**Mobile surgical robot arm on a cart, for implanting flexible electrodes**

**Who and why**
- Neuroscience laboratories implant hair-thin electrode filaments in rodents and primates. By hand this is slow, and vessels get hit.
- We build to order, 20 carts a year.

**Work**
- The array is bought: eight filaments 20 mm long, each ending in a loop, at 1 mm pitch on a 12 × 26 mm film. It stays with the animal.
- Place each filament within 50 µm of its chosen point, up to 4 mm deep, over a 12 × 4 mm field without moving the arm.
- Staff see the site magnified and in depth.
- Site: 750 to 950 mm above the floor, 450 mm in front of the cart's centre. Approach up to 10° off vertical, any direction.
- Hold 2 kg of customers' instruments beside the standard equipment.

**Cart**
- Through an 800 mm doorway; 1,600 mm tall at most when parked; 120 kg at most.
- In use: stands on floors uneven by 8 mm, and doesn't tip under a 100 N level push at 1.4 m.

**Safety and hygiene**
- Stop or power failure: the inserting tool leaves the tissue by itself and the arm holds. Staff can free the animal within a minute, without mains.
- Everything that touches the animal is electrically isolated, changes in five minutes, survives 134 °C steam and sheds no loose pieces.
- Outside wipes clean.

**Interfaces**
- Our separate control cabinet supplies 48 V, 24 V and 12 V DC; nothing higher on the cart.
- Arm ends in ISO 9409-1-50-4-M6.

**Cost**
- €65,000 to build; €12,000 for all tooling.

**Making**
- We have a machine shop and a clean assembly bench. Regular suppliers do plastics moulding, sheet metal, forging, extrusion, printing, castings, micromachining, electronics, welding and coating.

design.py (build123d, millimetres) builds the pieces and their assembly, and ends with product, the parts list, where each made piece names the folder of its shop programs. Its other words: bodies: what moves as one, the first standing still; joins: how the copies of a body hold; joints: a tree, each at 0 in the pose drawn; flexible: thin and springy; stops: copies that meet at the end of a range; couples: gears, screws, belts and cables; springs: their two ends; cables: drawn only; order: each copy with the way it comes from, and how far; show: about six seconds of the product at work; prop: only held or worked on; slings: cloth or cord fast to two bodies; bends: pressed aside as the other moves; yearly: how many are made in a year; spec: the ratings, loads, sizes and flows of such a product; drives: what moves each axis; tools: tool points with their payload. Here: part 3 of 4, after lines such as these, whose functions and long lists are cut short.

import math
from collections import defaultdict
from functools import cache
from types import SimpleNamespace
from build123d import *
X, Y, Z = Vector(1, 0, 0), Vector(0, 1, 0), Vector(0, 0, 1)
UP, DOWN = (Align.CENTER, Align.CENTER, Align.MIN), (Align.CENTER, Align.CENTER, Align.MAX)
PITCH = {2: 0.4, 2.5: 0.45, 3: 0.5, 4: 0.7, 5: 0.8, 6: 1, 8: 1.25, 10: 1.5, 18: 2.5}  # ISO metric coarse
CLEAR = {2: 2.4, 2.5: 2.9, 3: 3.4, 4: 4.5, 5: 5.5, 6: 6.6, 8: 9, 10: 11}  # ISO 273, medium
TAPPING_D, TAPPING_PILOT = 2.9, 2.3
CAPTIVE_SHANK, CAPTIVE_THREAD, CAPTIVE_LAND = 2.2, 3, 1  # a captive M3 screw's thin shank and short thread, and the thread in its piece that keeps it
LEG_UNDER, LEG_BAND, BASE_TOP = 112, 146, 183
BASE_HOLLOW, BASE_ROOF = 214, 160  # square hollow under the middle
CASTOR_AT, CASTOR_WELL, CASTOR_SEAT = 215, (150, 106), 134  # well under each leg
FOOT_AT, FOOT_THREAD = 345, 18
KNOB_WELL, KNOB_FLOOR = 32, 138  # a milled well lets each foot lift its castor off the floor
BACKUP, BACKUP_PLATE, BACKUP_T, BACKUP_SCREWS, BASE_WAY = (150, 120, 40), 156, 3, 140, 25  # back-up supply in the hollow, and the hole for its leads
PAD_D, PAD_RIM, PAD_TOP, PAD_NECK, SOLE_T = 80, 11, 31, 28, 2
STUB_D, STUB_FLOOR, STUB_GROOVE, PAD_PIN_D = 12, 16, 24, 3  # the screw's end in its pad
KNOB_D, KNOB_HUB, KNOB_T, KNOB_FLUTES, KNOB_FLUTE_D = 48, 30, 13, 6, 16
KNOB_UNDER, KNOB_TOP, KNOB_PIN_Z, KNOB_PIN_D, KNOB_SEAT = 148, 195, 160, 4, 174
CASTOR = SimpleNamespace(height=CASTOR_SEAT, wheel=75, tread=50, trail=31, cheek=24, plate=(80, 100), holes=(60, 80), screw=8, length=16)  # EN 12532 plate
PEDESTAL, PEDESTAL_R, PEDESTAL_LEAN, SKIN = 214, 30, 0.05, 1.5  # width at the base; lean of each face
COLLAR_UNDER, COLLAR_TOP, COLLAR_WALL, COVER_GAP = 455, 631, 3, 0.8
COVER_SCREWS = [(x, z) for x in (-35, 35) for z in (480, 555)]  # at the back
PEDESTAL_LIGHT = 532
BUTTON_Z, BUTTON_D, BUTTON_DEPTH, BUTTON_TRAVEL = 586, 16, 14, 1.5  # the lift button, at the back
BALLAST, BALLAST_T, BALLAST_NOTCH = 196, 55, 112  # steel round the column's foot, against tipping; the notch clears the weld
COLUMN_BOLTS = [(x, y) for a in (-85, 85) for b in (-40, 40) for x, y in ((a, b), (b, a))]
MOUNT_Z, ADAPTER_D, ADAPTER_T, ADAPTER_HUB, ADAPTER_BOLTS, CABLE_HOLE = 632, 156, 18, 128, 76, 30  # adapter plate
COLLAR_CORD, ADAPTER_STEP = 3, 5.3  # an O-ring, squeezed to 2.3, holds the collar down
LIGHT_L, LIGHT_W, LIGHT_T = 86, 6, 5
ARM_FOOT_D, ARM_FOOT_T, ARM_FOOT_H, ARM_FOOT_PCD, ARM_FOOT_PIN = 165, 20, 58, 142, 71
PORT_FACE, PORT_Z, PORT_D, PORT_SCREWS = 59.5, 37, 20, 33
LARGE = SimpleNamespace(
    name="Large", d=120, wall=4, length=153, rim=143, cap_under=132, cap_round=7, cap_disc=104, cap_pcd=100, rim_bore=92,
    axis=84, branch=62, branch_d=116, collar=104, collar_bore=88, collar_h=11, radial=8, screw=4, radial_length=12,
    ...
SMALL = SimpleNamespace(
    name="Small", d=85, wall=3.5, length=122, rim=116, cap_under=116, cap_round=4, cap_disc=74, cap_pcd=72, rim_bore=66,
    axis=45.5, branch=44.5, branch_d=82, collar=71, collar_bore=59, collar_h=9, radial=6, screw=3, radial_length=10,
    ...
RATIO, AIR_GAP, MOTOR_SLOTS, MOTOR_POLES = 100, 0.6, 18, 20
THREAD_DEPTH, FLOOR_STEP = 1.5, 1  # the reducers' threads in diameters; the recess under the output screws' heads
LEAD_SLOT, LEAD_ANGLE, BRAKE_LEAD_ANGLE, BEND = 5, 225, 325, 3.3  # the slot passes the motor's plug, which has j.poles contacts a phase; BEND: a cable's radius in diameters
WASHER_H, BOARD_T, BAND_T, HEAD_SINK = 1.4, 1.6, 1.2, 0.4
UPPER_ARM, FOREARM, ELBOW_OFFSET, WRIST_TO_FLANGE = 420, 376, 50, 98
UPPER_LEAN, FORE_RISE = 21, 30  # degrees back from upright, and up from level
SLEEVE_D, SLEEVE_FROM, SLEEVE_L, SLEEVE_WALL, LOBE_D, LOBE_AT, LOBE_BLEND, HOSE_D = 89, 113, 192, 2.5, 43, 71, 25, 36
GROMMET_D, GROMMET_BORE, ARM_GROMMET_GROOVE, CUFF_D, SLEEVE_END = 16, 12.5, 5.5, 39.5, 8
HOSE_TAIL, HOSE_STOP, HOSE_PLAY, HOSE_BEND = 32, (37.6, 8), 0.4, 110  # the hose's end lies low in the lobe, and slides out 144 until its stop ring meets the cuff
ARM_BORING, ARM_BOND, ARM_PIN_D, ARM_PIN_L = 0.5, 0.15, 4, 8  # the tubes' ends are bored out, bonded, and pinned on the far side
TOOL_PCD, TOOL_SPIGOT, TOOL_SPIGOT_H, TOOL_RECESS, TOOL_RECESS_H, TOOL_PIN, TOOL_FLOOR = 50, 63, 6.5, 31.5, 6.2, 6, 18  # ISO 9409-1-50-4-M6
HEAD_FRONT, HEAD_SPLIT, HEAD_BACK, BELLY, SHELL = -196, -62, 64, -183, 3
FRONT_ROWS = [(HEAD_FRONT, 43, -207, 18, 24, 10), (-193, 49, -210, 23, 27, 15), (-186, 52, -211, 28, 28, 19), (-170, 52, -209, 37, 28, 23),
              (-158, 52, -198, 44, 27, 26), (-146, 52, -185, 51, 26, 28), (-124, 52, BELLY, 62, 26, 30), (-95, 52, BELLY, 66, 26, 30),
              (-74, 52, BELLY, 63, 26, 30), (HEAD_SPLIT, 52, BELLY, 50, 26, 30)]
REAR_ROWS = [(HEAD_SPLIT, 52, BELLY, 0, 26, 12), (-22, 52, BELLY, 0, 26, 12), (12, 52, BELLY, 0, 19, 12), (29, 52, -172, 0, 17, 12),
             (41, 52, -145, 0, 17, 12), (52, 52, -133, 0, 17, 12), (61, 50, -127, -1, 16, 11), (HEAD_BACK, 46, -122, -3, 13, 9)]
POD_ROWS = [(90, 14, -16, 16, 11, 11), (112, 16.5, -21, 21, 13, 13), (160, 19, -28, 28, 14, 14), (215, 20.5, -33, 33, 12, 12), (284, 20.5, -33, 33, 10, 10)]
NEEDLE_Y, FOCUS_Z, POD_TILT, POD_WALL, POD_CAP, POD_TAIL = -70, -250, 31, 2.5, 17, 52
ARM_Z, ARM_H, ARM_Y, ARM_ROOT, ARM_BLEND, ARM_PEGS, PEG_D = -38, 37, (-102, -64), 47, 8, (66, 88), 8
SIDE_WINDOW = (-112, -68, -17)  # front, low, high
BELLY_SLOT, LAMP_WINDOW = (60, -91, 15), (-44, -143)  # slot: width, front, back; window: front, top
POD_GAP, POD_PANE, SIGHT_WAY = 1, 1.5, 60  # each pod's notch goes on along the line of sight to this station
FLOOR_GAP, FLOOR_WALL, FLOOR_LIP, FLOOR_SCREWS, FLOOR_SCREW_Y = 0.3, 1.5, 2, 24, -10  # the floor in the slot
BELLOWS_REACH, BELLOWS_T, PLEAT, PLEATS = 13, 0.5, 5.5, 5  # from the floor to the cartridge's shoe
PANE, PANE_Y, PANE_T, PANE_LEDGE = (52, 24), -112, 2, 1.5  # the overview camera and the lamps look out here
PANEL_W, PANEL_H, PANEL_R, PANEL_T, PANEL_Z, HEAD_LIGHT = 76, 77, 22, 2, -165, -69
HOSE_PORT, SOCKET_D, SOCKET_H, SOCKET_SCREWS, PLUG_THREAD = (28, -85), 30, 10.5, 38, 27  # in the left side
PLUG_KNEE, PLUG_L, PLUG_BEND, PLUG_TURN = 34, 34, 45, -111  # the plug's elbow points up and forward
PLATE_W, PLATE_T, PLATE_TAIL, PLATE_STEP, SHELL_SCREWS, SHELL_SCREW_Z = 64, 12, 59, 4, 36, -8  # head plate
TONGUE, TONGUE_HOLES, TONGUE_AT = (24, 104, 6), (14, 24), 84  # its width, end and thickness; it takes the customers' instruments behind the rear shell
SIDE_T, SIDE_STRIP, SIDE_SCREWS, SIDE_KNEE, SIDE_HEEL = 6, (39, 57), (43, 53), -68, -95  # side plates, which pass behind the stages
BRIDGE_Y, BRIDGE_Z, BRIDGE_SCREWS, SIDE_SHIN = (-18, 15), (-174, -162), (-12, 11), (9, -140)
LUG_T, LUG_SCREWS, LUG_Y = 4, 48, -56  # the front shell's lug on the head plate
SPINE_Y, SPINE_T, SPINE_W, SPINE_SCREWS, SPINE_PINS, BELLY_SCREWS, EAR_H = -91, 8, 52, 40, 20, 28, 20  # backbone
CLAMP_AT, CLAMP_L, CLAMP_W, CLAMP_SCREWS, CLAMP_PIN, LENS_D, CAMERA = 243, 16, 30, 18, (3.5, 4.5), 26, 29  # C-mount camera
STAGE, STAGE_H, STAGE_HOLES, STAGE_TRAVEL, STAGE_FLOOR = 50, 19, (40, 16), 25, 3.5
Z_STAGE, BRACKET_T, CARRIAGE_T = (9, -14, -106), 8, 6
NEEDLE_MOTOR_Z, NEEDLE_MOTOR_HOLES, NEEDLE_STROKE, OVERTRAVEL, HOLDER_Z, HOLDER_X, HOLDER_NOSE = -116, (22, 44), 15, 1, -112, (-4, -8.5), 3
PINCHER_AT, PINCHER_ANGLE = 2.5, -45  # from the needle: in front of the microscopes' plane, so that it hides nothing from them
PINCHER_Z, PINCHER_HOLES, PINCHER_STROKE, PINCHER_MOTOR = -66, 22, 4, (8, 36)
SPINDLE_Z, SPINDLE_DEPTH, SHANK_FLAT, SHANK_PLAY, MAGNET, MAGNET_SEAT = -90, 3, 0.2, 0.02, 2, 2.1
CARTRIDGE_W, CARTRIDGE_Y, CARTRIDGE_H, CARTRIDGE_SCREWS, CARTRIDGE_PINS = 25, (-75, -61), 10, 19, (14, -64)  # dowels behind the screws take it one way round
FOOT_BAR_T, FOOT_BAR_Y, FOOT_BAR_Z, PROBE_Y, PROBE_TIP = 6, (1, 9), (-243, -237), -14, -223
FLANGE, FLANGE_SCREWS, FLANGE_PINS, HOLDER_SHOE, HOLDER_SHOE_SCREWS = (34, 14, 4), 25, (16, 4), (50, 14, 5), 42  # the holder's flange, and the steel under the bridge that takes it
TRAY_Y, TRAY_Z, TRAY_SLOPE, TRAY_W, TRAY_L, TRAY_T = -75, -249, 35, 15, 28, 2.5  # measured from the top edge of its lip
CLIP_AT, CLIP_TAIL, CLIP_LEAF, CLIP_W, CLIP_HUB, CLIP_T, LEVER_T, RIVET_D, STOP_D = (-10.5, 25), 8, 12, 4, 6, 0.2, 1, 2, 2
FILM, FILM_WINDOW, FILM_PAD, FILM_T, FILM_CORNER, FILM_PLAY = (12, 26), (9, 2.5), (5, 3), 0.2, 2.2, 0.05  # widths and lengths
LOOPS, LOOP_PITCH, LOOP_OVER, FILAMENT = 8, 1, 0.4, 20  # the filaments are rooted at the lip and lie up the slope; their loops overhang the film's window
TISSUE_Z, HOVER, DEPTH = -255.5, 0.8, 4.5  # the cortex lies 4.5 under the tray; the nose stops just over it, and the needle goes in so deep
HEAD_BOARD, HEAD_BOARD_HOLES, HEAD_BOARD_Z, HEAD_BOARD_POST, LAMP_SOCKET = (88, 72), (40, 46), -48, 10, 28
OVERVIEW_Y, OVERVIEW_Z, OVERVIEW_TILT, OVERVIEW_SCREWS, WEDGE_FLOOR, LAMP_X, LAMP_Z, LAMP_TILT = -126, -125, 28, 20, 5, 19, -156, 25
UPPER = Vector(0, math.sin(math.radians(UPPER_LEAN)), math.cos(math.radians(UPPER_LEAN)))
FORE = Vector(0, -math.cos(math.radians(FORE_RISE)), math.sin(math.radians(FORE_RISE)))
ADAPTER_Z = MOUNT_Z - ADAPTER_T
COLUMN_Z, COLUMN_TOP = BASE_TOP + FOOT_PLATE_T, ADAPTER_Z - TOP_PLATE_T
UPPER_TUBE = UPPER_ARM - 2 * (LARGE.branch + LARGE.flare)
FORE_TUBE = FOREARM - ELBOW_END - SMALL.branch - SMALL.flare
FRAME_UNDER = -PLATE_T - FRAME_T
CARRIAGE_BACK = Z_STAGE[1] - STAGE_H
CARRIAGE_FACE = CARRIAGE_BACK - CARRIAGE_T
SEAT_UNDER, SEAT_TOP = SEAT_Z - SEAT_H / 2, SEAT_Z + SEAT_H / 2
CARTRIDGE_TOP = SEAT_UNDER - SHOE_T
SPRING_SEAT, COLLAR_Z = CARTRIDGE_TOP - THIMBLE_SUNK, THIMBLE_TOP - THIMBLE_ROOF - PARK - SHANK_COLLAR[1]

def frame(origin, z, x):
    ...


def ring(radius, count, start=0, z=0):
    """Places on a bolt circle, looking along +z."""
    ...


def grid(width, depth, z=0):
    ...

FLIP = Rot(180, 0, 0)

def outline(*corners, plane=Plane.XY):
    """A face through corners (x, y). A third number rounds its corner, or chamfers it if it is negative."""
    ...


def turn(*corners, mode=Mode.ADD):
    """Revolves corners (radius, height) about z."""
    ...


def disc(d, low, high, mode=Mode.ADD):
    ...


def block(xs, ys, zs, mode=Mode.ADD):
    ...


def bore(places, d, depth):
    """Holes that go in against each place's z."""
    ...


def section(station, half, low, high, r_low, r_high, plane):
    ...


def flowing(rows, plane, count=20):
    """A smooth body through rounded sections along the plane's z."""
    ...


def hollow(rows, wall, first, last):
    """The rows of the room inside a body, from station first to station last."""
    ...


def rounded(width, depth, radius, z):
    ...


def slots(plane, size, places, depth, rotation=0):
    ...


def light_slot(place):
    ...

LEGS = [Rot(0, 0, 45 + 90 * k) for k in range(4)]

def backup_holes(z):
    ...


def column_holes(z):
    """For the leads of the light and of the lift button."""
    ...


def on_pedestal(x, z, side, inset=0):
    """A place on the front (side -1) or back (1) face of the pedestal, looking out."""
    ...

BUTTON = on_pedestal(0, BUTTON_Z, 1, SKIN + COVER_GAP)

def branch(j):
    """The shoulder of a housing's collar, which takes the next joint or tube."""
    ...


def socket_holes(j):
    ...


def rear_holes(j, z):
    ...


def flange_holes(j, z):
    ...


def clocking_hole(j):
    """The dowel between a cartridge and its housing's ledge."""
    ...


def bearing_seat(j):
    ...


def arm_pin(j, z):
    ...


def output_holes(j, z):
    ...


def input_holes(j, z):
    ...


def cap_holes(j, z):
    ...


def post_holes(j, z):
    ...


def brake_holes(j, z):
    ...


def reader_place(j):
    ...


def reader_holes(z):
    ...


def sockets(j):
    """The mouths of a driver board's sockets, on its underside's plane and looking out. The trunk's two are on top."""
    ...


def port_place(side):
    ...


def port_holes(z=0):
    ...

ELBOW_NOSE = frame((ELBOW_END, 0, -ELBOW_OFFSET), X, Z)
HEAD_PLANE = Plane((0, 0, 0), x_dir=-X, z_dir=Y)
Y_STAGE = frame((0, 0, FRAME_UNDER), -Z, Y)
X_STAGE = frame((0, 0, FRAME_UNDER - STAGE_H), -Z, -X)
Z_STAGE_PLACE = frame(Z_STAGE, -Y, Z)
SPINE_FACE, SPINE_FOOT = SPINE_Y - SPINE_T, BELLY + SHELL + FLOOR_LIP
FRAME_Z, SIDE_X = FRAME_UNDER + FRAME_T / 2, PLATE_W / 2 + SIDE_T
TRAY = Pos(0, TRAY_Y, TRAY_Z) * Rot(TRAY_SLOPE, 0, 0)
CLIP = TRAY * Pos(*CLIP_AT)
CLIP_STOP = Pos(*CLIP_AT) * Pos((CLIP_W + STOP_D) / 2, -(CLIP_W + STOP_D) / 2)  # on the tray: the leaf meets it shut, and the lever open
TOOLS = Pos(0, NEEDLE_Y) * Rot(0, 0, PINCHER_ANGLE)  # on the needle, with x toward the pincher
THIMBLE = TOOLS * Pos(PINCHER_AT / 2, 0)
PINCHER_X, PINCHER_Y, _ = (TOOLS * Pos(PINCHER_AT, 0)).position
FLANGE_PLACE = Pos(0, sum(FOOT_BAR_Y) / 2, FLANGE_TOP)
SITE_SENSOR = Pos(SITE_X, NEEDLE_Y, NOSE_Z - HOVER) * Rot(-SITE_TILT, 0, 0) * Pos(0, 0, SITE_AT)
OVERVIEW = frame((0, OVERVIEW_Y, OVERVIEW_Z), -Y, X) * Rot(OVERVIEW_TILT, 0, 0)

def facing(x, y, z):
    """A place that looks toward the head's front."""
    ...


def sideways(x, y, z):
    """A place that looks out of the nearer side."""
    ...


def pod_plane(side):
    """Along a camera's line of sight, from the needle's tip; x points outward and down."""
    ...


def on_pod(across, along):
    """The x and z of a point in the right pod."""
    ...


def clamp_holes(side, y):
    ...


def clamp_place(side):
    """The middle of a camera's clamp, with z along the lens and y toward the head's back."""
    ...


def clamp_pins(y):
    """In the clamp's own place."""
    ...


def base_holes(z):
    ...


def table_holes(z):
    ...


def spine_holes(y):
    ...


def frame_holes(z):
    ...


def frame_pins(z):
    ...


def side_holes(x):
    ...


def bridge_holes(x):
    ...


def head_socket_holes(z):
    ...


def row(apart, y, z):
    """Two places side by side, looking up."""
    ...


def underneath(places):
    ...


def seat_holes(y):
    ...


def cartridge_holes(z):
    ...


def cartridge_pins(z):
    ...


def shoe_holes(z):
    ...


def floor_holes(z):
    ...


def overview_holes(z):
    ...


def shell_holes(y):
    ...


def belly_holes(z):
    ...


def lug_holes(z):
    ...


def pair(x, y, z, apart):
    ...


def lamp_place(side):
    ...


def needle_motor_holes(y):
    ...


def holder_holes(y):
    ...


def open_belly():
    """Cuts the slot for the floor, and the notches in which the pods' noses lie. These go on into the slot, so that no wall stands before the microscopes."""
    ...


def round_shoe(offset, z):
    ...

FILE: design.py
def make_bellows():
    """Unfolded, its wall is 45 long; the stages' travel needs 42."""
    step, drop = (BELLOWS_REACH - BELLOWS_T - PLEAT) / (PLEATS - 1), (CARTRIDGE_TOP - BELLY - SHELL) / (2 * PLEATS - 1)
    folds = [(0, SEAT_UNDER - 0.5), *((k // 2 * step + k % 2 * PLEAT, CARTRIDGE_TOP - k * drop) for k in range(2 * PLEATS)), (BELLOWS_REACH - BELLOWS_T, BELLY)]
    with BuildPart() as bellows:
        loft([round_shoe(offset + BELLOWS_T, z) for offset, z in folds], ruled=True)
        loft([round_shoe(offset, z) for offset, z in folds], ruled=True, mode=Mode.SUBTRACT)
    return bellows.part


def make_overview_pane():
    with BuildPart() as pane:
        extrude(rounded(*PANE, 5, 0), PANE_T)
    return pane.part


def panel_outline(grow, y):
    return section(0, PANEL_W / 2 + grow, -PANEL_H / 2 - grow, PANEL_H / 2 + grow, PANEL_R + grow, PANEL_R + grow, Plane(facing(0, y, PANEL_Z)))


def make_front_shell():
    front, low, high = SIDE_WINDOW
    with BuildPart() as shell:
        add(flowing(FRONT_ROWS, HEAD_PLANE, 24))
        add(flowing(hollow(FRONT_ROWS, SHELL, HEAD_FRONT + 4, HEAD_SPLIT - SHELL), HEAD_PLANE), mode=Mode.SUBTRACT)
        extrude(section(HEAD_SPLIT + 1, 47.5, BELLY + 4.5, -4, 22, 8, HEAD_PLANE), -SHELL - 3, mode=Mode.SUBTRACT)
        block((-PLATE_W / 2 - 0.5, PLATE_W / 2 + 0.5), (HEAD_SPLIT - 6, HEAD_SPLIT + 1), (-10, 0.5), Mode.SUBTRACT)
        extrude(outline((-PLATE_W / 2, HEAD_SPLIT - 2), (PLATE_W / 2, HEAD_SPLIT - 2), (PLATE_W / 2, LUG_Y + 5, 5), (-PLATE_W / 2, LUG_Y + 5, 5)), LUG_T)
        bore(lug_holes(LUG_T), CLEAR[3] + 0.4, LUG_T)
        extrude(outline((front, low, 12), (HEAD_SPLIT + 1, low), (HEAD_SPLIT + 1, high), (front, high, 12), plane=Plane.YZ), 60, both=True, mode=Mode.SUBTRACT)
        open_belly()
        extrude(panel_outline(0.3, HEAD_FRONT + PANEL_T), 4, mode=Mode.SUBTRACT)
        light_slot(facing(0, HEAD_FRONT, HEAD_LIGHT))
        extrude(Pos(0, PANE_Y) * rounded(*(size + 0.6 for size in PANE), 5, BELLY - 2), PANE_T + 2, mode=Mode.SUBTRACT)
        extrude(Pos(0, PANE_Y) * rounded(*(size - 2 * PANE_LEDGE for size in PANE), 4, BELLY), 2 * SHELL, mode=Mode.SUBTRACT)
        bore(belly_holes(BELLY - 1), CLEAR[3], SHELL + 2)
    return shell.part


def make_front_panel():
    with BuildPart() as panel:
        extrude(rounded(PANEL_W, PANEL_H, PANEL_R, 0), PANEL_T)
        slots(Plane.XY, (10, 3), [(0, PANEL_H / 2)], PANEL_T, 90)
    return panel.part


@cache
def rear_skin():
    with BuildPart() as skin:
        add(flowing(REAR_ROWS, HEAD_PLANE))
        add(flowing(hollow(REAR_ROWS, SHELL, HEAD_SPLIT - 1, HEAD_BACK - SHELL), HEAD_PLANE), mode=Mode.SUBTRACT)
        open_belly()
    return skin.part


def window_zone(side, mode):
    """The green window on one side of the slot."""
    front, top = LAMP_WINDOW
    extrude(outline((front, BELLY - 5), (HEAD_BACK, BELLY - 5), (HEAD_BACK, top), (front + 24, top), plane=Plane.YZ.offset(side * BELLY_SLOT[0] / 2)), 30, dir=X * side, mode=mode)


def make_rear_shell():
    half = PLATE_W / 2 + 0.4
    with BuildPart() as shell:
        add(rear_skin())
        for side in (-1, 1):
            window_zone(side, Mode.SUBTRACT)
        with Locations(*shell_holes(HEAD_BACK - 1)):
            Cylinder(3.6, HEAD_BACK - 1 - PLATE_TAIL, align=DOWN)
        bore(shell_holes(HEAD_BACK), CLEAR[3], HEAD_BACK - PLATE_TAIL)
        block((-half, half), (HEAD_SPLIT - 1, half), (-6, 1), Mode.SUBTRACT)
        block((-half, half), (0, PLATE_TAIL), (-PLATE_T - 0.4, 0.4 - PLATE_STEP), Mode.SUBTRACT)
        block((-TONGUE[0] / 2 - 0.4, TONGUE[0] / 2 + 0.4), (PLATE_TAIL - 1, HEAD_BACK + 1), (-PLATE_T - 0.4, TONGUE[2] - PLATE_T + 0.4), Mode.SUBTRACT)
        port = frame((-REAR_ROWS[0][1] - 12, *HOSE_PORT), -X, Y)
        with Locations(port):
            Cylinder(HOSE_D / 2 + 3.5, 13.5, align=DOWN)
        bore([port], HOSE_D + 0.6, 18)
    return shell.part


def make_right_lamp_window():
    with BuildPart() as window:
        add(rear_skin())
        window_zone(1, Mode.INTERSECT)
    return window.part


def make_left_lamp_window():
    return mirror(make_right_lamp_window(), Plane.YZ)


@cache
def pod_skin():
    """The right pod with its arm, in one."""
    front, back = ARM_Y
    arm = Plane((0, 0, 0), x_dir=Y, z_dir=X)
    middle = on_pod(0, CLAMP_AT)[0]
    with BuildPart() as skin:
        add(flowing(POD_ROWS, pod_plane(1), 12))
        extrude(Pos(0, (front + back) / 2, ARM_Z) * section(ARM_ROOT, (back - front) / 2, -ARM_H / 2, ARM_H / 2, 9, 9, arm), middle - ARM_ROOT - 2)
        fillet(skin.edges(Select.NEW), ARM_BLEND)
        add(flowing(hollow(POD_ROWS, POD_WALL, POD_ROWS[0][0] - 1, POD_ROWS[-1][0] + 1), pod_plane(1), 12), mode=Mode.SUBTRACT)
        extrude(Pos(0, (front + back) / 2, ARM_Z) * section(ARM_ROOT, (back - front) / 2 - POD_WALL, POD_WALL - ARM_H / 2, ARM_H / 2 - POD_WALL, 6, 6, arm), middle - ARM_ROOT - 4, mode=Mode.SUBTRACT)
    return skin.part


def pegs(y):
    return [frame((x, y, ARM_Z), Y, X) for x in ARM_PEGS]


def make_right_pod_front():
    with BuildPart() as pod:
        add(pod_skin())
        split(bisect_by=Plane.XZ.offset(-NEEDLE_Y), keep=Keep.TOP)
        with Locations(*pegs(SPINE_FACE)):
            Cylinder(6, 1.5, align=DOWN)
            Cylinder(PEG_D / 2 - 0.15, SPINE_T - 0.3, align=UP)
        bore(pegs(SPINE_Y), TAPPING_PILOT, SPINE_T + 0.5)
    return pod.part


def make_right_pod_back():
    with BuildPart() as pod:
        add(pod_skin())
        split(bisect_by=Plane.XZ.offset(-NEEDLE_Y), keep=Keep.BOTTOM)
        with Locations(*pegs(SPINE_Y)):
            Cylinder(5.2, ARM_Y[1] - 1 - SPINE_Y, align=UP)
        bore(pegs(ARM_Y[1] + 1), 6.4, ARM_Y[1] + 1 - SPINE_Y - 2.5)
        bore(pegs(SPINE_Y + 3), CLEAR[3], 3)
    return pod.part


def make_right_pod_cap():
    """From the pod's rim, along its axis."""
    _, half, low, high, r, _ = POD_ROWS[-1]
    with BuildPart() as cap:
        extrude(rounded(2 * half, high - low, r, 0), POD_CAP)
        fillet(cap.edges().group_by(Axis.Z)[-1], 3)
        extrude(rounded(2 * (half - POD_WALL - 0.3), high - low - 2 * POD_WALL - 0.6, r - POD_WALL, 0), -3)
        extrude(rounded(2 * (half - POD_WALL - 1.8), high - low - 2 * POD_WALL - 3.6, r - 4, -3), POD_CAP + 1, mode=Mode.SUBTRACT)
        extrude(outline((-16, POD_CAP - 4), (high - r, POD_CAP - 4), (high - r, -POD_TAIL, 2), (4, -POD_TAIL, 2), (4, -12, 4), (-16, -6), plane=Plane.YZ.offset(half + 0.1)), 1.6)  # tail down the outer side
        block((half - 1, half + 1), (-16, high - r), (0.2, POD_CAP - 4))
    return cap.part


def make_pod_pane():
    """Glazes a pod's nose, from its rim toward the needle."""
    _, half, low, high, r, _ = POD_ROWS[0]
    with BuildPart() as pane:
        extrude(rounded(2 * half, high - low, r, 0), -POD_PANE)
    return pane.part


def make_arm_seal():
    """Fills the front shell's window round a pod's arm. It is slit at the back, and opens over the arm."""
    (front, low, high), (ahead, behind), gap = SIDE_WINDOW, ARM_Y, FLOOR_GAP
    with BuildPart() as seal:
        extrude(outline((front + gap, low + gap, 12), (HEAD_SPLIT - gap, low + gap), (HEAD_SPLIT - gap, high - gap), (front + gap, high - gap, 12), plane=Plane.YZ), SHELL / 2, both=True)
        extrude(Pos(0, (ahead + behind) / 2, ARM_Z) * section(0, (behind - ahead) / 2, -ARM_H / 2, ARM_H / 2, 9, 9, Plane.YZ), SHELL, both=True, mode=Mode.SUBTRACT)
        block((-SHELL, SHELL), (behind - 1, HEAD_SPLIT), (ARM_Z - 0.1, ARM_Z + 0.1), Mode.SUBTRACT)
    return seal.part


def make_left_pod_front():
    return mirror(make_right_pod_front(), Plane.YZ)


def make_left_pod_back():
    return mirror(make_right_pod_back(), Plane.YZ)


def make_left_pod_cap():
    return mirror(make_right_pod_cap(), Plane.XZ)


# Standard parts

def hexagon(across, low, high, mode=Mode.ADD):
    with BuildSketch(Plane.XY.offset(low)) as shape:
        RegularPolygon(across / 2, 6, major_radius=False)
    extrude(shape.sketch, high - low, mode=mode)


def make_standoff(length):
    with BuildPart() as post:
        hexagon(5.5, 0, length)
        disc(3, -6, 0)
        disc(3, length - 7, length, Mode.SUBTRACT)
    return post.part


def make_pin(d, length):
    with BuildPart() as pin:
        turn((0, 0), (d / 2, 0, -0.1 * d), (d / 2, length, -0.1 * d), (0, length))
    return pin.part


def make_rivet(d, grip):
    """Round head solid rivet, as set."""
    with BuildPart() as rivet:
        with BuildSketch(Plane.XZ):
            with BuildLine():
                top = RadiusArc((0, 0.6 * d), (0.875 * d, 0), 0.94 * d)
                under = RadiusArc((0.875 * d, -grip), (0, -grip - 0.6 * d), 0.94 * d)
                Polyline(top @ 1, (d / 2, 0), (d / 2, -grip), under @ 0)
                Line(under @ 1, top @ 0)
            make_face()
        revolve(axis=Axis.Z)
    return rivet.part


def make_spring_pin(d, length, lead):
    """ISO 8752, as it sits in its hole; it is sold 0.5 larger."""
    with BuildPart() as pin:
        turn((0.3 * d, 0), (0.4 * d, 0), (d / 2, -lead), (d / 2, lead - length), (0.4 * d, -length), (0.3 * d, -length))
        block((-0.06 * d, 0.06 * d), (0, -d), (0, -length), Mode.SUBTRACT)
    return pin.part


def make_screw(standard, d, length):
    """ISO 4762 cap, ISO 7380 button, ISO 10642 countersunk, or pan-head tapping screw."""
    r, cap = d / 2, {2: 3.8, 2.5: 4.5, 3: 5.5, 4: 7, 5: 8.5, 6: 10, 8: 13, 10: 16}.get(d, 5.5) / 2
    head = {"ISO4762": [(r, 0), (cap, 0), (cap, d, -0.1 * d), (0, d)],
            "ISO7380": [(r, 0), (0.95 * d, 0), (0.95 * d, 0.2 * d), (0.45 * d, 0.55 * d), (0, 0.55 * d)],
            "ISO10642": [(r, -0.62 * d), (1.12 * d, 0), (0, 0)],
            "TAPPING": [(r, 0), (cap, 0), (cap, 1.4), (1.8, 2.4), (0, 2.4)]}[standard]
    top = head[-1][1]
    with BuildPart() as screw:
        turn((0, -length), (r, -length, -0.12 * d), *head)
        hexagon((0.8 if standard == "ISO4762" else 0.55) * d, top - 0.45 * d, top, Mode.SUBTRACT)
    return screw.part


def make_captive_screw(length):
    """M3 cap screw with a thin shank, threaded only at its tip."""
    thread, shank = CAPTIVE_THREAD - length, CAPTIVE_SHANK / 2
    with BuildPart() as screw:
        turn((0, -length), (1.5, -length, -0.36), (1.5, thread), (shank, thread), (shank, 0), (2.75, 0), (2.75, 3, -0.3), (0, 3))
        hexagon(2.4, 1.65, 3, Mode.SUBTRACT)
    return screw.part


# Places of the copies, by body, in the order of assembly

PLACES, BODIES, JOINS, JOINTS, COUPLES, DRIVES, SPRINGS, SCREWS, DOWELS = defaultdict(list), defaultdict(list), [], [], [], [], [], {}, {}
BODIES["cart"] = []

SCREW_NAMES = {"ISO4762": "Cap screw", "ISO7380": "Button screw", "ISO10642": "Countersunk screw", "TAPPING": "Tapping screw"}
STAINLESS = {"material": "stainless steel 316", "finish": "stainless steel"}


def fit(piece, place, body, *joins):
    """Notes a copy's place, body and joins (other copy, kind), and gives its name."""
    PLACES[piece].append(place)
    name = f"{piece}-{len(PLACES[piece])}"
    BODIES[body].append(name)
    JOINS.extend([name, other, kind] for other, kind in joins)
    return name


def point(place, x=0, y=0, z=0):
    return [round(v, 3) for v in (place * Pos(x, y, z)).position]


def way(place, x=0, y=0, z=1):
    return [round(v, 6) for v in (place * Pos(x, y, z)).position - place.position]


def put(copies, direction, travel):
    return {"put": [copies] if isinstance(copies, str) else copies, "from": list(direction), "travel": travel}


def group(name, steps, direction, travel):
    return [{"group": name, "steps": steps}, put("@" + name, direction, travel)]


def screws(standard, d, length, places, body, sunk=0, stainless=False):
    """Steps that drive screws in against each place's z; parallel ones share a step. Those in metal get medium threadlocker."""
    size = f"{d:g}x{length:g}" if standard == "TAPPING" else f"M{d:g}x{length:g}"
    piece, steps = f"{'Stainless screw' if stainless else SCREW_NAMES[standard]} {size}", defaultdict(list)
    SCREWS[piece] = {"bought": f"{standard} {size}", **(STAINLESS if stainless else {})}
    for place in places:
        steps[tuple(round(v, 4) + 0 for v in way(place))].append(fit(piece, place, body))
    return [put(copies, direction, length + sunk + 2) for direction, copies in steps.items()]


def captive(length, places, body, sunk=0):
    """The step that drives captive screws home from below. Each is turned through its piece's own thread on the bench, and then stays in that piece."""
    return [put([fit(f"Captive screw M3x{length}", place, body) for place in places], -Z, length + sunk + 2)]


def dowels(d, length, places, body, into, sunk=None, stainless=False):
    """The step that presses dowels in against each place's z, by half their length if nothing else is said."""
    piece, sunk = f"Dowel {d}x{length}", sunk or length / 2
    DOWELS[piece] = {"bought": f"ISO2338 {d}x{length}", **(STAINLESS if stainless else {})}
    return put([fit(piece, place * Pos(0, 0, -sunk), body, (into, "press")) for place in places], way(places[0]), sunk + 2)


def each(place, holes):
    return [place * hole for hole in holes]


def joint(name, kind, on, moves, at, axis, **more):
    JOINTS.append({"name": name, "type": kind, "on": on, "moves": moves, "at": list(at), "axis": list(axis), **more})


def fit_castor(place, label):
    """A swivel castor under its seat; its wheel trails along the place's x."""
    hub, fork, wheel = place * frame((CASTOR.trail, 0, CASTOR.wheel / 2 - CASTOR.height), Y, X), f"{label} fork", f"{label} wheel"
    parts = [fit("Castor plate", place, "cart"), fit("Castor fork", place, fork), fit("Castor wheel", hub, wheel)]
    joint(f"{label} swivel", "hinge", "cart", fork, point(place), Z)
    joint(f"{label} roll", "hinge", fork, wheel, point(hub), way(hub))
    steps, heads = [put(parts, -Z, 30)], [place * hole * FLIP for hole in grid(*CASTOR.holes, -4)]
    for side, row in ((-1, heads[::2]), (1, heads[1::2])):  # the screws come in beside the fork
        steps.append({"put": screws("ISO4762", CASTOR.screw, CASTOR.length, row, "cart")[0]["put"], "path": [way(place, z=-36), way(place, 0, 40 * side, 0)]})
    return steps


def fit_light(place, wall, body):
    """Guide and bar go in from outside as one, on a bead of silicone, and are changed that way."""
    guide = fit("Light guide", place, body, (wall, "glue"))
    return group(f"{body} light", [{"put": [guide]}, put(fit("LED bar", place * Pos(0, 0, -LIGHT_T), body, (guide, "glue")), way(place, z=-1), 5)], way(place), 20)


def fit_cart():
    steps = [{"put": [fit("Star base", Pos(), "cart")]}]
    for k, leg in enumerate(LEGS, 1):
        foot, screw, pad = leg * Pos(FOOT_AT, 0), f"foot {k}", f"pad {k}"
        steps += fit_castor(leg * Pos(CASTOR_AT, 0, CASTOR_SEAT), f"castor {k}")
        spindle, knob, dish = fit("Levelling screw", foot, screw), fit("Knob", foot, screw), fit("Pad", foot, pad)
        pin = fit("Knob pin", foot * frame((KNOB_HUB / 2 - 3, 0, KNOB_PIN_Z), X, Y), screw, (knob, "press"))
        steps += [put(spindle, Z, 140), put(knob, Z, 30), put(pin, way(leg, 1, 0, 0), 32), put(dish, -Z, 20), put(fit("Pad sole", foot, pad, (dish, "glue")), -Z, 5),
                  put(fit("Pad pin", foot * frame((STUB_D / 2 - 1.3 + 12, 0, STUB_GROOVE), X, Y), pad, (dish, "press")), way(leg, 1, 0, 0), PAD_D / 2)]
        joint(f"level {k}", "screw", "cart", screw, point(foot, z=LEG_UNDER), Z, pitch=PITCH[FOOT_THREAD],
              range=[360 * rise / PITCH[FOOT_THREAD] for rise in (KNOB_FLOOR - KNOB_UNDER, LEG_UNDER - PAD_TOP)])
        joint(f"pad {k} swivel", "hinge", screw, pad, point(foot, z=STUB_GROOVE), Z)
    plate = fit("Column foot plate", Pos(0, 0, BASE_TOP), "cart")
    tube = fit("Column tube", Pos(0, 0, COLUMN_Z), "cart", (plate, "weld"))  # MAG fillets all round
    steps += group("column", [{"put": [plate]}, put(tube, Z, 20), put(fit("Column top plate", Pos(0, 0, COLUMN_TOP), "cart", (tube, "weld")), Z, 20)], Z, 20)
    steps += [put(fit("Ballast", Pos(0, 0, COLUMN_Z) * Rot(0, 0, turned), "cart"), Y * side, BALLAST / 2 + 10) for side, turned in ((-1, 0), (1, 180))]
    steps += screws("ISO4762", 10, 80, [Pos(x, y, COLUMN_Z + BALLAST_T) for x, y in COLUMN_BOLTS], "cart")
    steps += [put(fit("Column grommet", hole, "cart", (tube, "snap")), way(hole), 10) for hole in column_holes(PEDESTAL_LIGHT)]
    steps += [put(fit("Backup supply", Pos(0, 0, BASE_ROOF), "cart"), -Z, 60), *screws("ISO4762", 6, 16, underneath(backup_holes(BASE_ROOF - BACKUP_T)), "cart")]
    collar = fit("Pedestal collar", Pos(), "cart")
    steps += [put(collar, Z, 180), *fit_light(on_pedestal(0, PEDESTAL_LIGHT, -1, SKIN + COVER_GAP / 2), collar, "cart"),
              put(fit("Collar ring", Pos(0, 0, ADAPTER_Z + (COLLAR_WALL + ADAPTER_STEP) / 2), "cart"), Z, 20)]
    steps += [put(fit("Adapter plate", Pos(0, 0, ADAPTER_Z), "cart"), Z, 25), *screws("ISO4762", 8, 20, grid(ADAPTER_BOLTS, ADAPTER_BOLTS, MOUNT_Z - 8.5), "cart"),
              put(fit("Pedestal cover", Pos(), "cart"), Z, 460), *screws("TAPPING", TAPPING_D, 9.5, [on_pedestal(x, z, 1) for x, z in COVER_SCREWS], "cart")]
    steps.append(put([fit("Lift button", BUTTON, "cart", (collar, "snap")), fit("Lift button cap", BUTTON, "lift button")], way(BUTTON), BUTTON_DEPTH + 2))
    joint("lift button", "slide", "cart", "lift button", point(BUTTON), way(BUTTON, z=-1), range=[0, BUTTON_TRAVEL])
    mount = Pos(0, 0, MOUNT_Z)
    steps += [put(fit("Dowel", mount * Pos(0, ARM_FOOT_PIN, -8), "cart", ("Adapter plate-1", "press")), Z, 12), put(fit("Arm foot", mount, "cart"), Z, 12),
              *screws("ISO4762", 8, 20, each(mount, ring(ARM_FOOT_PCD / 2, 4, 45, ARM_FOOT_T - 8.5)), "cart")]
    for side, piece in ((1, "Connector"), (-1, "Pendant port")):
        port = mount * port_place(side)
        steps += [put(fit(piece, port, "cart"), X * side, 30), *screws("ISO4762", 3, 10, each(port, port_holes(4)), "cart", 35)]
    return steps


def fit_cartridge(j, name, case, collar, link, output):
    """Steps that build a joint's drive on the bench. case, link: place and body of its housing; collar, output: those of what it turns against."""
    n, spin, back, front = j.name, f"{name} rotor", way(case), way(case, z=-1)
    gear, flex, wave = fit(f"{n} reducer case", case, link), fit(f"{n} reducer output", collar, output), fit(f"{n} wave generator", case, spin)
    shaft, can, flange = fit(f"{n} rotor shaft", case, spin), fit(f"{n} motor housing", case, link), fit(f"{n} output flange", collar, output)
    magnets, coils = fit(f"{n} rotor", case, spin, (shaft, "glue")), fit(f"{n} stator", case, link, (can, "glue"))
    seat, deck = case * Pos(0, 0, bearing_seat(j)), j.can_end + j.post_h
    bearing = [fit(f"{n} bearing outer ring", seat, link), fit(f"{n} bearing inner ring", seat, spin, (shaft, "press"))]
    bush, tube = fit(f"{n} tube bush", case * Pos(0, 0, j.can_floor + j.bearing[2] - j.bush), spin, (shaft, "press")), fit(f"{n} centre tube", collar, output, (flange, "glue"))
    steps = [{"put": [gear, flex, wave]},
             *group(f"{name} shaft", [{"put": [shaft]}, put(bush, front, 40), put(magnets, front, 25)], back, 10), *screws("ISO4762", 3, 10, each(case, input_holes(j, j.input_end + 6)), spin),
             put(bearing, back, 35),
             *group(f"{name} motor", [{"put": [can]}, dowels(*j.dowel, [case * clocking_hole(j)], link, can), put(coils, front, 60)], back, 90),
             *screws("ISO4762", j.screw, 4 * j.screw, [case * hole * FLIP for hole in flange_holes(j, j.seat - j.flange_t)], link),
             put(fit(f"{n} wave washer", seat * Pos(0, 0, j.bearing[2]), link), back, 25),
             put([fit(f"{n} brake", case, link), fit(f"{n} brake disc", case, spin)], back, 25), *screws("ISO4762", 3, 8, each(case, brake_holes(j, j.can_end + 3)), link),
             put(fit(f"{n} motor encoder ring", case, spin, (shaft, "glue")), back, 10),
             *group(f"{name} output", [{"put": [flange]}, put(fit(f"{n} seam ring", collar, output), back, 20)], front, 20),
             *screws("ISO4762", j.screw, 2 * j.screw + 2, [collar * hole * FLIP for hole in output_holes(j, j.collar_h + FLOOR_STEP)], output),
             *group(f"{name} centre tube", [{"put": [tube]}, put(fit(f"{n} output encoder ring", collar, output, (tube, "glue")), back, 10)], back, 120),
             put(fit("Encoder reader", case * reader_place(j), link), back, 15), *screws("ISO4762", 2, 6, each(case * reader_place(j), reader_holes(2)), link),
             put([fit(f"{n} standoff", place, link) for place in each(case, post_holes(j, j.can_end))], back, 30),
             put(fit(f"{n} driver board", case * Pos(0, 0, deck), link), back, 10), *screws("ISO7380", 3, 6, each(case, post_holes(j, deck + BOARD_T)), link)]
    rated, peak, speed = (67, 157, 180) if j is LARGE else (24, 54, 240)
    DRIVES.append({"joint": name, "by": [coils, magnets], "rated": rated, "peak": peak, "speed": speed, "brake": True})
    joint(spin, "hinge", link, spin, point(case, z=j.stack), back)
    return steps, [wave, flex]


def radial_screws(j, collar, body):
    return screws("ISO10642", j.screw, j.radial_length, [collar * hole * Pos(0, 0, -HEAD_SINK) for hole in socket_holes(j)], body)


def close_joint(j, case, link):
    """The screws that draw the cartridge against the housing's ledge, and the cap."""
    return [*screws("ISO4762", j.screw, j.rear_length, each(case, rear_holes(j, j.ledge + j.ledge_t - 0.5)), link),
            put(fit(f"{j.name} cap", case, link), way(case), 25), *screws("ISO4762", 2.5, 8, each(case, cap_holes(j, j.rim + 2.5)), link)]


def fit_band(j, collar, body):
    return [*radial_screws(j, collar, body), {"put": [fit(f"{j.name} band", collar, body)], "in_place": "opened"}]  # stretched over the flare; drawn as it sits


J1 = Pos(0, 0, MOUNT_Z + ARM_FOOT_H)
J2 = frame((J1 * branch(LARGE)).position, X, UPPER)
J3 = frame(J2.position + UPPER * UPPER_ARM, X, -UPPER)
ELBOW = frame(J3.position, X, FORE)
J4 = frame(J3.position + FORE * FOREARM + X * (SMALL.axis - ELBOW_OFFSET), -X, -FORE)
J5 = frame(J4.position + X * SMALL.branch - Y * SMALL.axis, Y, -X)
J6 = frame(J5.position - Y * SMALL.branch - Z * SMALL.axis, Z, Y)
TOOL = Pos(J6.position)
HEAD = TOOL * Pos(0, 0, SMALL.axis - WRIST_TO_FLANGE)
PINCHER = HEAD * TOOLS * Pos(PINCHER_AT, 0)
HOSE_SOCKET = HEAD * sideways(-SIDE_X, *HOSE_PORT)
HOSE_PLUG = HOSE_SOCKET * Rot(0, 0, PLUG_TURN)
SLEEVE = frame((J2 * Pos(0, 0, LARGE.axis)).position + UPPER * SLEEVE_FROM, UPPER, X)
ELBOW_BEND = UPPER_LEAN + 90 - FORE_RISE
SITE = Vector(-5, TRAY_Y - 3, TISSUE_Z)
RAISED, OFF_THE_LIP = {"fine z": STAGE_TRAVEL / 2}, {"fine y": SITE.Y - NEEDLE_Y}


def fit_arm():
    steps = []
    # Base and shoulder: the cartridge goes on the collar, and its housing over it
    for name, case, collar, link, below in (("base", J1, J1, "shoulder", "cart"), ("shoulder", J2, J1 * branch(LARGE), "upper arm", "shoulder")):
        built, pair_ = fit_cartridge(LARGE, name, case, collar, link, below)
        steps += [*group(f"{name} cartridge", built, way(case), 20), *radial_screws(LARGE, collar, below), put(fit("Large housing", case, link), way(case), 145), *close_joint(LARGE, case, link)]
        joint(name, "hinge", below, link, point(case), way(case), range=[-360, 360])
        COUPLES.append({"follows": f"{name} rotor", "drive": name, "ratio": RATIO, "between": pair_, "unit": True})

    def outer_joint(j, name, case, collar, link, moves, carrier, limits=(-360, 360)):
        """The cartridge is screwed to the piece that it turns, and both go into the housing."""
        built, pair_ = fit_cartridge(j, name, case, collar, link, moves)
        aside = [{"put": [carrier]}, *group(f"{name} cartridge", built, way(case), 20), *radial_screws(j, collar, moves)]
        joint(name, "hinge", link, moves, point(case), way(case), range=list(limits))
        COUPLES.append({"follows": f"{name} rotor", "drive": name, "ratio": -RATIO, "between": pair_, "unit": True})
        return [*group(f"{name} drive", aside, way(case, z=-1), j.length), *close_joint(j, case, link)]

    def pinned(j, tube, length, body):
        """A spring pin at each end of a tube clocks the bond, and backs it up."""
        place = PLACES[tube[:-2]][0]
        return put([fit("Arm pin", place * arm_pin(j, z) * Pos(0, 0, -0.1), body, (tube, "press")) for z in (j.lap / 2, length - j.lap / 2)], -X, ARM_PIN_L + 2)

    low, high = J2 * branch(LARGE), J3 * branch(LARGE)
    end = fit("Large arm end", low, "upper arm")
    tube = fit("Upper arm tube", frame(low.position + UPPER * LARGE.flare, UPPER, X), "upper arm", (end, "glue"))
    grommet = fit("Arm grommet", PLACES["Upper arm tube"][0] * frame((ARM_GROMMET_GROOVE - LARGE.arm_d / 2, 0, UPPER_TUBE / 2), X, Y), "upper arm", (tube, "snap"))
    sleeve = fit("Sleeve", SLEEVE, "upper arm", (tube, "glue"))
    steps += group("upper arm", [{"put": [end]}, put(tube, UPPER, 30), put(sleeve, UPPER, UPPER_TUBE), put(fit("Hose stop", SLEEVE * Pos(-LOBE_AT, 0, HOSE_TAIL), "upper arm"), UPPER, SLEEVE_L),
                                 put(fit("Hose cuff", SLEEVE * Pos(-LOBE_AT, 0, SLEEVE_L), "upper arm", (sleeve, "glue")), UPPER, 12),
                                 {"put": [grommet], "path": [[12, 0, 0], list(UPPER * UPPER_TUBE)]}, put(fit("Large arm end", high, "upper arm", (tube, "glue")), UPPER, 30),
                                 pinned(LARGE, tube, UPPER_TUBE, "upper arm")], UPPER, 15)
    steps += [*fit_band(LARGE, low, "upper arm"), put(fit("Large housing", J3, "upper arm"), UPPER, 15), *fit_band(LARGE, high, "upper arm")]
    elbow = fit("Elbow", ELBOW, "forearm")
    steps += outer_joint(LARGE, "elbow", J3, ELBOW, "upper arm", "forearm", elbow, (-165 - ELBOW_BEND, 165 - ELBOW_BEND))
    tube, wrist = fit("Forearm tube", ELBOW * ELBOW_NOSE, "forearm", (elbow, "glue")), J4 * branch(SMALL)
    steps += [put(tube, FORE, 25), put(fit("Small arm end", wrist * Rot(0, 0, 180), "forearm", (tube, "glue")), FORE, 25), pinned(SMALL, tube, FORE_TUBE, "forearm"),
              put(fit("Small housing", J4, "forearm"), FORE, 12), *fit_band(SMALL, wrist, "forearm")]
    steps += outer_joint(SMALL, "wrist 1", J4, J5 * branch(SMALL), "forearm", "first wrist", fit("Small housing", J5, "first wrist"))
    steps += outer_joint(SMALL, "wrist 2", J5, J6 * branch(SMALL), "first wrist", "second wrist", fit("Small housing", J6, "second wrist"))
    return steps + outer_joint(SMALL, "tool", J6, TOOL, "second wrist", "head", fit("Tool flange", TOOL, "head"))


def fit_stage(name, place, on, moves, **more):
    place = HEAD * place
    base, table = fit("Stage base", place, on), fit("Stage table", place, moves)
    joint(name, "slide", on, moves, point(place, z=10), way(place, 1, 0, 0), range=[-STAGE_TRAVEL / 2, STAGE_TRAVEL / 2], **more)
    DRIVES.append({"joint": name, "by": [base, table], "rated": 20, "peak": 30, "speed": 5, "brake": True})
    return [put([base, table], way(place), 25), *screws("ISO4762", 3, 8, each(place, base_holes(STAGE_FLOOR)), on)]


def bolt(size, length, holes, body, standard="ISO4762", **more):
    """Screws at places of the head."""
    return screws(standard, size, length, each(HEAD, holes), body, **more)


def fit_needle_drive():
    """The three stages, and what rides on them. The nose is parked over the tray: it rises before it goes back, and leaves the lip before it goes down."""
    steps = [*fit_stage("fine y", Y_STAGE, "head", "y table", after=RAISED), *fit_stage("fine x", X_STAGE, "y table", "x table"),
             put(fit("Stage bracket", HEAD, "x table"), -Z, 10), *bolt(3, 8, each(X_STAGE, table_holes(STAGE_H + BRACKET_T - 4.5)), "x table"),
             *fit_stage("fine z", Z_STAGE_PLACE, "x table", "carriage", after=OFF_THE_LIP),
             put(fit("Carriage", HEAD, "carriage"), -Y, 10), *bolt(3, 8, each(Z_STAGE_PLACE, table_holes(STAGE_H + CARRIAGE_T - 3.2)), "carriage")]
    motor, slider, holder = fit("Needle motor", HEAD, "carriage"), fit("Needle slider", HEAD, "needle"), fit("Needle holder", HEAD, "needle")
    magnet = fit("Needle magnet", HEAD * Pos(0, NEEDLE_Y, HOLDER_Z + 2.5 - MAGNET), "needle", (holder, "glue"))
    lift, sled = fit("Pincher lift", HEAD, "carriage"), fit("Pincher sled", HEAD, "sled")
    drive, spindle, sensor = fit("Pincher motor", PINCHER, "sled", (sled, "glue")), fit("Pincher spindle", PINCHER, "pincher"), HEAD * SITE_SENSOR
    steps += [put([motor, slider], -Y, 20), *bolt(2, 8, needle_motor_holes(CARRIAGE_FACE - 3), "carriage"),
              *group("needle holder", [{"put": [holder]}, put(magnet, Z, 4)], -Y, 10), *bolt(2, 20, holder_holes(NEEDLE_Y - HOLDER_NOSE), "needle"),  # fitted dry, as they pass through polycarbonate
              *group("pincher drive", [{"put": [lift, sled]}, put([drive, spindle], Z, 36)], -Y, 40), *bolt(3, 8, pair(PINCHER_X, CARRIAGE_FACE - 3, PINCHER_Z, PINCHER_HOLES), "carriage"),
              *group("cartridge seat", [{"put": [fit("Cartridge seat", HEAD, "carriage")]}, put(fit("Site sensor", sensor, "carriage"), way(sensor, z=-1), 9),
                                        put(fit("Cartridge shoe", HEAD, "carriage"), way(sensor, z=-1), 25), *bolt(3, 14, shoe_holes(SEAT_TOP), "carriage", stainless=True)], -Y, 10),
              *bolt(3, 16, seat_holes(CARRIAGE_BACK), "carriage", "ISO7380")]
    joint("needle", "slide", "carriage", "needle", point(HEAD, 0, NEEDLE_Y, HOLDER_Z), -Z, range=[0, NEEDLE_STROKE], after=OFF_THE_LIP)
    joint("pincher lift", "slide", "carriage", "sled", point(PINCHER, z=PINCHER_Z), -Z, range=[0, PINCHER_STROKE])
    joint("pincher turn", "hinge", "sled", "pincher", point(PINCHER, z=PINCHER_Z), Z, range=[0, 90])
    DRIVES.extend([{"joint": "needle", "by": [motor, slider], "rated": 2, "peak": 5, "speed": 500}, {"joint": "pincher lift", "by": [lift, sled], "rated": 2, "peak": 3, "speed": 10},
                   {"joint": "pincher turn", "by": [drive, spindle], "rated": 0.005, "peak": 0.01, "speed": 360}])
    return steps


def fit_optics(carrier):
    """The backbone with the cameras and the lamps, then the board and the pods."""
    spine, board = [{"put": [fit("Backbone", HEAD, "head")]}], facing(0, SPINE_FACE, HEAD_BOARD_Z)
    for side in (1, -1):
        clamp = HEAD * clamp_place(side)
        name = fit("Camera clamp", clamp, "head")
        spine += [*group(f"{name} on its dowels", [{"put": [name]}, dowels(2, 8, each(clamp, clamp_pins(SPINE_Y)), "head", name, stainless=True)], Y, 10), *bolt(4, 10, clamp_holes(side, SPINE_FACE + 4.2), "head"),
                  put(fit("Microscope", clamp, "head", (name, "clamp")), way(clamp), 145), *screws("ISO4762", 3, 14, [clamp * frame((7, LENS_D / 2 + 6.5, 0), X, Y)], "head"),
                  put(fit("Spot lamp", HEAD * lamp_place(side), "head"), -Y, 10), *bolt(3, 8, [lamp_place(side) * Pos(0, 0, 3)], "head")]
    spine += [put(fit("Camera wedge", HEAD, "head"), -Y, 10), *bolt(3, 12, pair(0, SPINE_FACE - WEDGE_FLOOR, OVERVIEW_Z, OVERVIEW_SCREWS), "head", sunk=25),
              put(fit("Overview camera", HEAD * OVERVIEW, "head"), -Y, 40), *bolt(3, 8, each(OVERVIEW, overview_holes(3)), "head")]
    steps = [dowels(3, 8, each(HEAD, pair(0, SPINE_Y, FRAME_Z, SPINE_PINS)), "head", carrier), *group("backbone", spine, -Y, 70), *bolt(4, 16, spine_holes(SPINE_FACE), "head"),
             put([fit("Short standoff", place, "head") for place in each(HEAD * board, grid(*HEAD_BOARD_HOLES))], -Y, 10),
             put(fit("Head board", HEAD * board * Pos(0, 0, HEAD_BOARD_POST), "head"), -Y, 10), *bolt(3, 6, each(board, grid(*HEAD_BOARD_HOLES, HEAD_BOARD_POST + BOARD_T)), "head", "ISO7380")]
    for side, hand in ((1, "Right"), (-1, "Left")):
        front, back = fit(f"{hand} pod front", HEAD, "head"), fit(f"{hand} pod back", HEAD, "head")
        rim, nose = HEAD * pod_plane(side).offset(POD_ROWS[-1][0]).location, HEAD * pod_plane(side).offset(POD_ROWS[0][0]).location
        steps += [put(front, -Y, 40), put(back, Y, 50), *bolt(TAPPING_D, 9.5, [frame((side * x, SPINE_Y + 2.5, ARM_Z), Y, X) for x in ARM_PEGS], "head", "TAPPING", sunk=25),
                  put(fit(f"{hand} pod cap", rim, "head", (front, "glue")), way(rim), 60), put(fit("Pod pane", nose, "head", (front, "glue")), way(nose, z=-1), 6),
                  {"put": [fit("Arm seal", HEAD * Pos(side * (REAR_ROWS[0][1] - SHELL / 2), 0), "head", (front, "glue"))], "in_place": "opened"}]
    return steps


def fit_needle_cartridge():
    """It goes in from below with the shells on: the thimble finds the shoe, the dowels clock it, and the springs push the shanks into their drives."""
    needle, cartridge, tie = HEAD * TOOLS, fit("Cartridge", HEAD, "carriage"), fit("Tube tie", HEAD * TOOLS, "carriage")
    tools = [(needle, "needle", fit("Needle", needle, "needle", ("Needle magnet-1", "magnet"))), (PINCHER, "pincher", fit("Pincher", PINCHER, "pincher"))]
    guides, springs, collars = [], [], []
    for place, body, shank in tools:
        guides.append(fit("Guide tube", place, "carriage", (cartridge, "glue"), (tie, "glue")))
        springs.append(fit("Shank spring", place * Pos(0, 0, SPRING_SEAT), "carriage"))
        collars.append(fit("Shank collar", place * Pos(0, 0, COLLAR_Z), body, (shank, "glue")))
        SPRINGS.append({"copy": springs[-1], "from": ["carriage", point(place, z=SPRING_SEAT)], "to": [body, point(place, z=COLLAR_Z)]})
    loaded = [{"put": [cartridge]}, dowels(2, 12, each(HEAD, cartridge_pins(CARTRIDGE_TOP)), "carriage", cartridge, 5, stainless=True), put(guides, -Z, 14), put(tie, -Z, 5),
              put(fit("Cannula", needle, "carriage", (tie, "glue")), -Z, 5), put(springs, Z, 5), put("Needle-1", Z, 115), put("Pincher-1", -Z, 165), put(collars, Z, 55),
              put(fit("Thimble", HEAD * THIMBLE, "carriage", (cartridge, "glue")), Z, 80)]
    return group("cartridge", loaded, -Z, 110) + captive(14, each(HEAD, underneath(cartridge_holes(CARTRIDGE_TOP - CARTRIDGE_H))), "carriage", sunk=12)


def fit_electrode_holder():
    """It follows the cartridge, and has no lead and no loose piece, so it is sterilised whole."""
    bar, slope, seat, pivot = fit("Electrode holder", HEAD, "head"), HEAD * TRAY, HEAD * FLANGE_PLACE, HEAD * CLIP
    flange, tray = fit("Holder flange", seat, "head", (bar, "weld")), fit("Film tray", slope, "head", (bar, "weld"))  # TIG fillets, ground smooth
    clip, film = fit("Film clip", pivot, "clip"), fit("Electrode film", slope, "film")
    lever, rivet = fit("Clip lever", pivot * Pos(0, 0, CLIP_T), "clip", (clip, "weld")), fit("Clip rivet", pivot * Pos(0, 0, CLIP_T + LEVER_T), "head")
    joint("clip", "hinge", "head", "clip", point(pivot), way(pivot), range=[0, 90], holds_by=[lever, rivet])
    joint("film", "slide", "head", "film", point(slope), -Y, range=[0, FILAMENT], comes_out=True, holds_by=[clip, film], after={"clip": 90, **RAISED})
    loaded = [{"put": [bar]}, put(flange, Z, 5), put(tray, way(slope), 5), dowels(2, 8, each(seat, row(*FLANGE_PINS, 0)), "head", flange, stainless=True), dowels(STOP_D, 6, [slope * CLIP_STOP], "head", tray, TRAY_T, stainless=True),
              *group("clip", [{"put": [clip]}, put(lever, way(slope), 2)], way(slope), 5), put(rivet, way(slope), 6), put(film, way(slope, 0, -1, 0), FILM[1] + 2)]
    return group("electrode holder", loaded, -Z, 60) + captive(8, each(seat, underneath(row(FLANGE_SCREWS, 0, -FLANGE[2]))), "head")


def fit_head():
    carrier = fit("Head frame", HEAD, "head")
    bench = [{"put": [carrier]}, dowels(4, 10, each(HEAD, frame_pins(-PLATE_T)), "head", carrier), *fit_needle_drive(), *fit_optics(carrier)]
    for side, shift in ((-1, 0), (1, PLATE_W + SIDE_T)):
        bench += [put(fit("Side plate", HEAD * Pos(shift, 0), "head"), X * side, 10), *bolt(4, 14, side_holes(side * SIDE_X), "head")]
    bridge = [{"put": [fit("Bridge", HEAD, "head")]}, put(fit("Holder shoe", HEAD * FLANGE_PLACE, "head"), -Z, 5), *bolt(3, 16, row(HOLDER_SHOE_SCREWS, FLANGE_PLACE.position.Y, BRIDGE_Z[1]), "head", stainless=True),
              put(fit("Height sensor", HEAD * Pos(0, PROBE_Y, BRIDGE_Z[0]), "head"), -Z, 9)]
    bench += [*group("bridge", bridge, -Z, 20), *bolt(3, 16, bridge_holes(SIDE_X) + bridge_holes(-SIDE_X), "head"),
              put(fit("Head socket", HOSE_SOCKET, "head"), -X, 10), *screws("ISO4762", 3, 8, each(HOSE_SOCKET, head_socket_holes(3)), "head")]
    steps = [put(fit("Dowel", HEAD * Pos(0, TOOL_PCD / 2, -8), "head", ("Tool flange-1", "press")), -Z, 12), put(fit("Head plate", HEAD, "head"), -Z, 12),
             *bolt(6, 12, [hole * FLIP for hole in ring(TOOL_PCD / 2, 4, 45, 6.5 - PLATE_T)], "head"), *group("head", bench, -Z, 40), *bolt(4, 14, frame_holes(FRAME_UNDER), "head")]

    # Floor and shells; the bellows lies in a bead of silicone at each end
    floor, rear, front = fit("Head floor", HEAD, "head"), fit("Rear shell", HEAD, "head"), fit("Front shell", HEAD, "head")
    bellows = fit("Bellows", HEAD, "head", (floor, "glue"), ("Cartridge shoe-1", "glue"))
    steps += [*group("floor", [{"put": [floor]}, put(bellows, Z, 5)], -Z, 70), *bolt(3, 16, floor_holes(BELLY), "head", "ISO7380")]
    steps += [*group("rear shell", [{"put": [rear]}, put([fit(f"{hand} lamp window", HEAD, "head", (rear, "glue")) for hand in ("Right", "Left")], -Z, 50)], Y, 180), *bolt(3, 10, shell_holes(HEAD_BACK), "head", "ISO7380"),
              put(fit("Hose plug", HOSE_PLUG, "head"), -X, 30)]
    panel = fit("Front panel", HEAD * facing(0, HEAD_FRONT + PANEL_T, PANEL_Z), "head", (front, "glue"))
    pane = fit("Overview pane", HEAD * Pos(0, PANE_Y, BELLY), "head", (front, "glue"))
    steps += group("front shell", [{"put": [front]}, put(panel, -Y, 6), put(pane, -Z, 6), *fit_light(HEAD * facing(0, HEAD_FRONT - 0.3, HEAD_LIGHT), front, "head")], -Y, 140)
    return steps + bolt(3, 10, belly_holes(BELLY) + lug_holes(LUG_T), "head", "ISO7380") + fit_needle_cartridge() + fit_electrode_holder()


ORDER = fit_cart() + fit_arm() + fit_head()


def lead(d, finish, *stretches):
    """A cable round corners. Each stretch is a body, a place, and corners (x, y, z) in that place; a fourth number sets a corner's radius."""
    corners = [(body, Vector(point(place, *c[:3])), c[3] if len(c) > 3 else BEND * d) for body, place, *some in stretches for c in some]
    runs = [(b[1] - a[1]).normalized() for a, b in zip(corners, corners[1:])]
    through = [(*corners[0][:2], runs[0])]
    for (body, at, r), before, after in zip(corners[1:], runs, runs[1:]):
        half = math.radians(before.get_angle(after)) / 2
        if half < 0.02:
            through.append((body, at, before))
        else:
            middle = at + (after - before).normalized() * r * (1 / math.cos(half) - 1)
            through += [(body, at - before * r * math.tan(half), before), (body, middle, (before + after).normalized()), (body, at + after * r * math.tan(half), after)]
    through.append((*corners[-1][:2], runs[-1]))
    return {"d": d, "finish": finish, "through": [[body, [round(v, 2) for v in at], [round(v, 4) for v in to]] for body, at, to in through]}


def through_centre(j, case, link):
    """From the centre tube's mouth to the socket on top of the board."""
    top = j.can_end + j.post_h + BOARD_T + j.trunk / 2 + 0.75
    return link, case, (0, 0, j.can_end), (0, 0, top), (-j.plug_r, 0, top)


def through_branch(j, case, link):
    """From the socket on top of the board, over its flat and past the motor, to the middle of the branch."""
    top, turning = j.can_end + j.post_h + BOARD_T + j.trunk / 2 + 0.75, j.branch_plug + 11.5
    gap = (j.can_d + j.d) / 4 - j.wall / 2
    return link, case, (j.branch_plug, 0, top), (turning, 0, top), *([(j.branch, 0, j.axis)] if j is LARGE else [(gap, 0, j.can_end), (gap, 0, j.axis)])


def backward(stretch):
    return *stretch[:2], *stretch[:1:-1]


def joint_leads(j, case, link):
    deck, plugs, reader = j.can_end + j.post_h, sockets(j), reader_place(j)
    coil, under = point(Rot(0, 0, LEAD_ANGLE), j.lead_r)[:2], deck - j.motor_lead / 2
    brake, mouth = point(plugs["brake"])[:2], point(plugs["motor"])[:2]
    return [lead(j.motor_lead, "red rubber", (link, case, (*coil, j.stack + j.stack_h + j.winding), (*coil, under), (*mouth, under))),
            lead(2, "blue rubber", (link, case, (*brake, j.can_end + j.brake_h), (*brake, deck))),
            lead(2, "grey rubber", (link, case, point(reader, 5.5, -2.5, 6), (*point(plugs["encoder"])[:2], deck - 1.2)))]

def arm_leads():
    mouth = lambda j, collar, body: (body, collar, (0, 0, j.collar_h + 4))
    port = ("cart", Pos(0, 0, MOUNT_Z + PORT_Z))
    trunk = [(LARGE, [(*port, (PORT_FACE - 6, 0, 0), (0, 0, 0)), mouth(LARGE, J1, "cart"), through_centre(LARGE, J1, "shoulder")]),
             (LARGE, [through_branch(LARGE, J1, "shoulder"), through_centre(LARGE, J2, "upper arm")]),
             (LARGE, [through_branch(LARGE, J2, "upper arm"), backward(through_branch(LARGE, J3, "upper arm"))]),
             (SMALL, [backward(through_centre(LARGE, J3, "upper arm")), ("forearm", ELBOW, (0, 0, -ELBOW_OFFSET, 40)), backward(through_branch(SMALL, J4, "forearm"))]),
             (SMALL, [backward(through_centre(SMALL, J4, "forearm")), backward(through_branch(SMALL, J5, "first wrist"))]),
             (SMALL, [backward(through_centre(SMALL, J5, "first wrist")), backward(through_branch(SMALL, J6, "second wrist"))])]
    leads = [lead(j.trunk, "black rubber", *stretches) for j, stretches in trunk]
    for j, case, link in ((LARGE, J1, "shoulder"), (LARGE, J2, "upper arm"), (LARGE, J3, "upper arm"), (SMALL, J4, "forearm"), (SMALL, J5, "first wrist"), (SMALL, J6, "second wrist")):
        leads += joint_leads(j, case, link)
    over, middle, beside, loop = LARGE.length - 8, UPPER_ARM / 2 - SLEEVE_FROM, LARGE.arm_d / 2 + 8, SLEEVE_END + 4
    for y, finish in ((4.2, "orange rubber"), (-4.2, "violet rubber")):
        leads.append(lead(3.5, finish, (*port, (PORT_FACE - 6, y, 3), (2, y, 3)), ("shoulder", J1, (2, y, over), (36, y, over)), ("shoulder", J2, (2, -y, 0)),
                          ("upper arm", J2, (2, -y, over), (36, -y, over), (LARGE.branch, -y, LARGE.axis)),
                          ("upper arm", SLEEVE, (0, y, middle), (-beside, y, middle), (-beside, y, loop), (-LOBE_AT - 1, y, loop), (-LOBE_AT - 1, y, HOSE_TAIL + 12))))  # this loop unrolls as the hose slides out
    leads.append(lead(3, "grey rubber", (*port, (PORT_FACE - 6, 5.5, -3), (6 - PORT_FACE, 5.5, -3))))
    leads.append(lead(3.5, "yellow rubber", (*port, (PORT_FACE - 6, -5.5, -3), (6, -5.5, -3)), ("cart", Pos(), (6, -5.5, BASE_ROOF + 8))))
    for side, finish in ((1, "yellow rubber"), (-1, "white rubber")):  # feed and return of the lift button
        x, y, z = point(BUTTON, 1.5 * side, 0, -BUTTON_DEPTH - 10)
        leads.append(lead(2, finish, ("cart", Pos(), point(BUTTON, 1.5 * side, 0, -BUTTON_DEPTH), (x, y, z), (x, y, PEDESTAL_LIGHT), (x, 7, PEDESTAL_LIGHT), (x, 7, BASE_ROOF + 8))))
    bar = on_pedestal(0, PEDESTAL_LIGHT, -1, SKIN + COVER_GAP / 2 + LIGHT_T + 6)
    for side, finish in ((1, "red rubber"), (-1, "black rubber")):  # feed and return of the pedestal's light
        end = point(bar, 1.5 * side)
        leads.append(lead(2, finish, (*port, (PORT_FACE - 6, 1.5 * side, -5), (end[0], 1.5 * side, -5)), ("cart", Pos(), (end[0], 1.5 * side, end[2]), end)))
    return leads
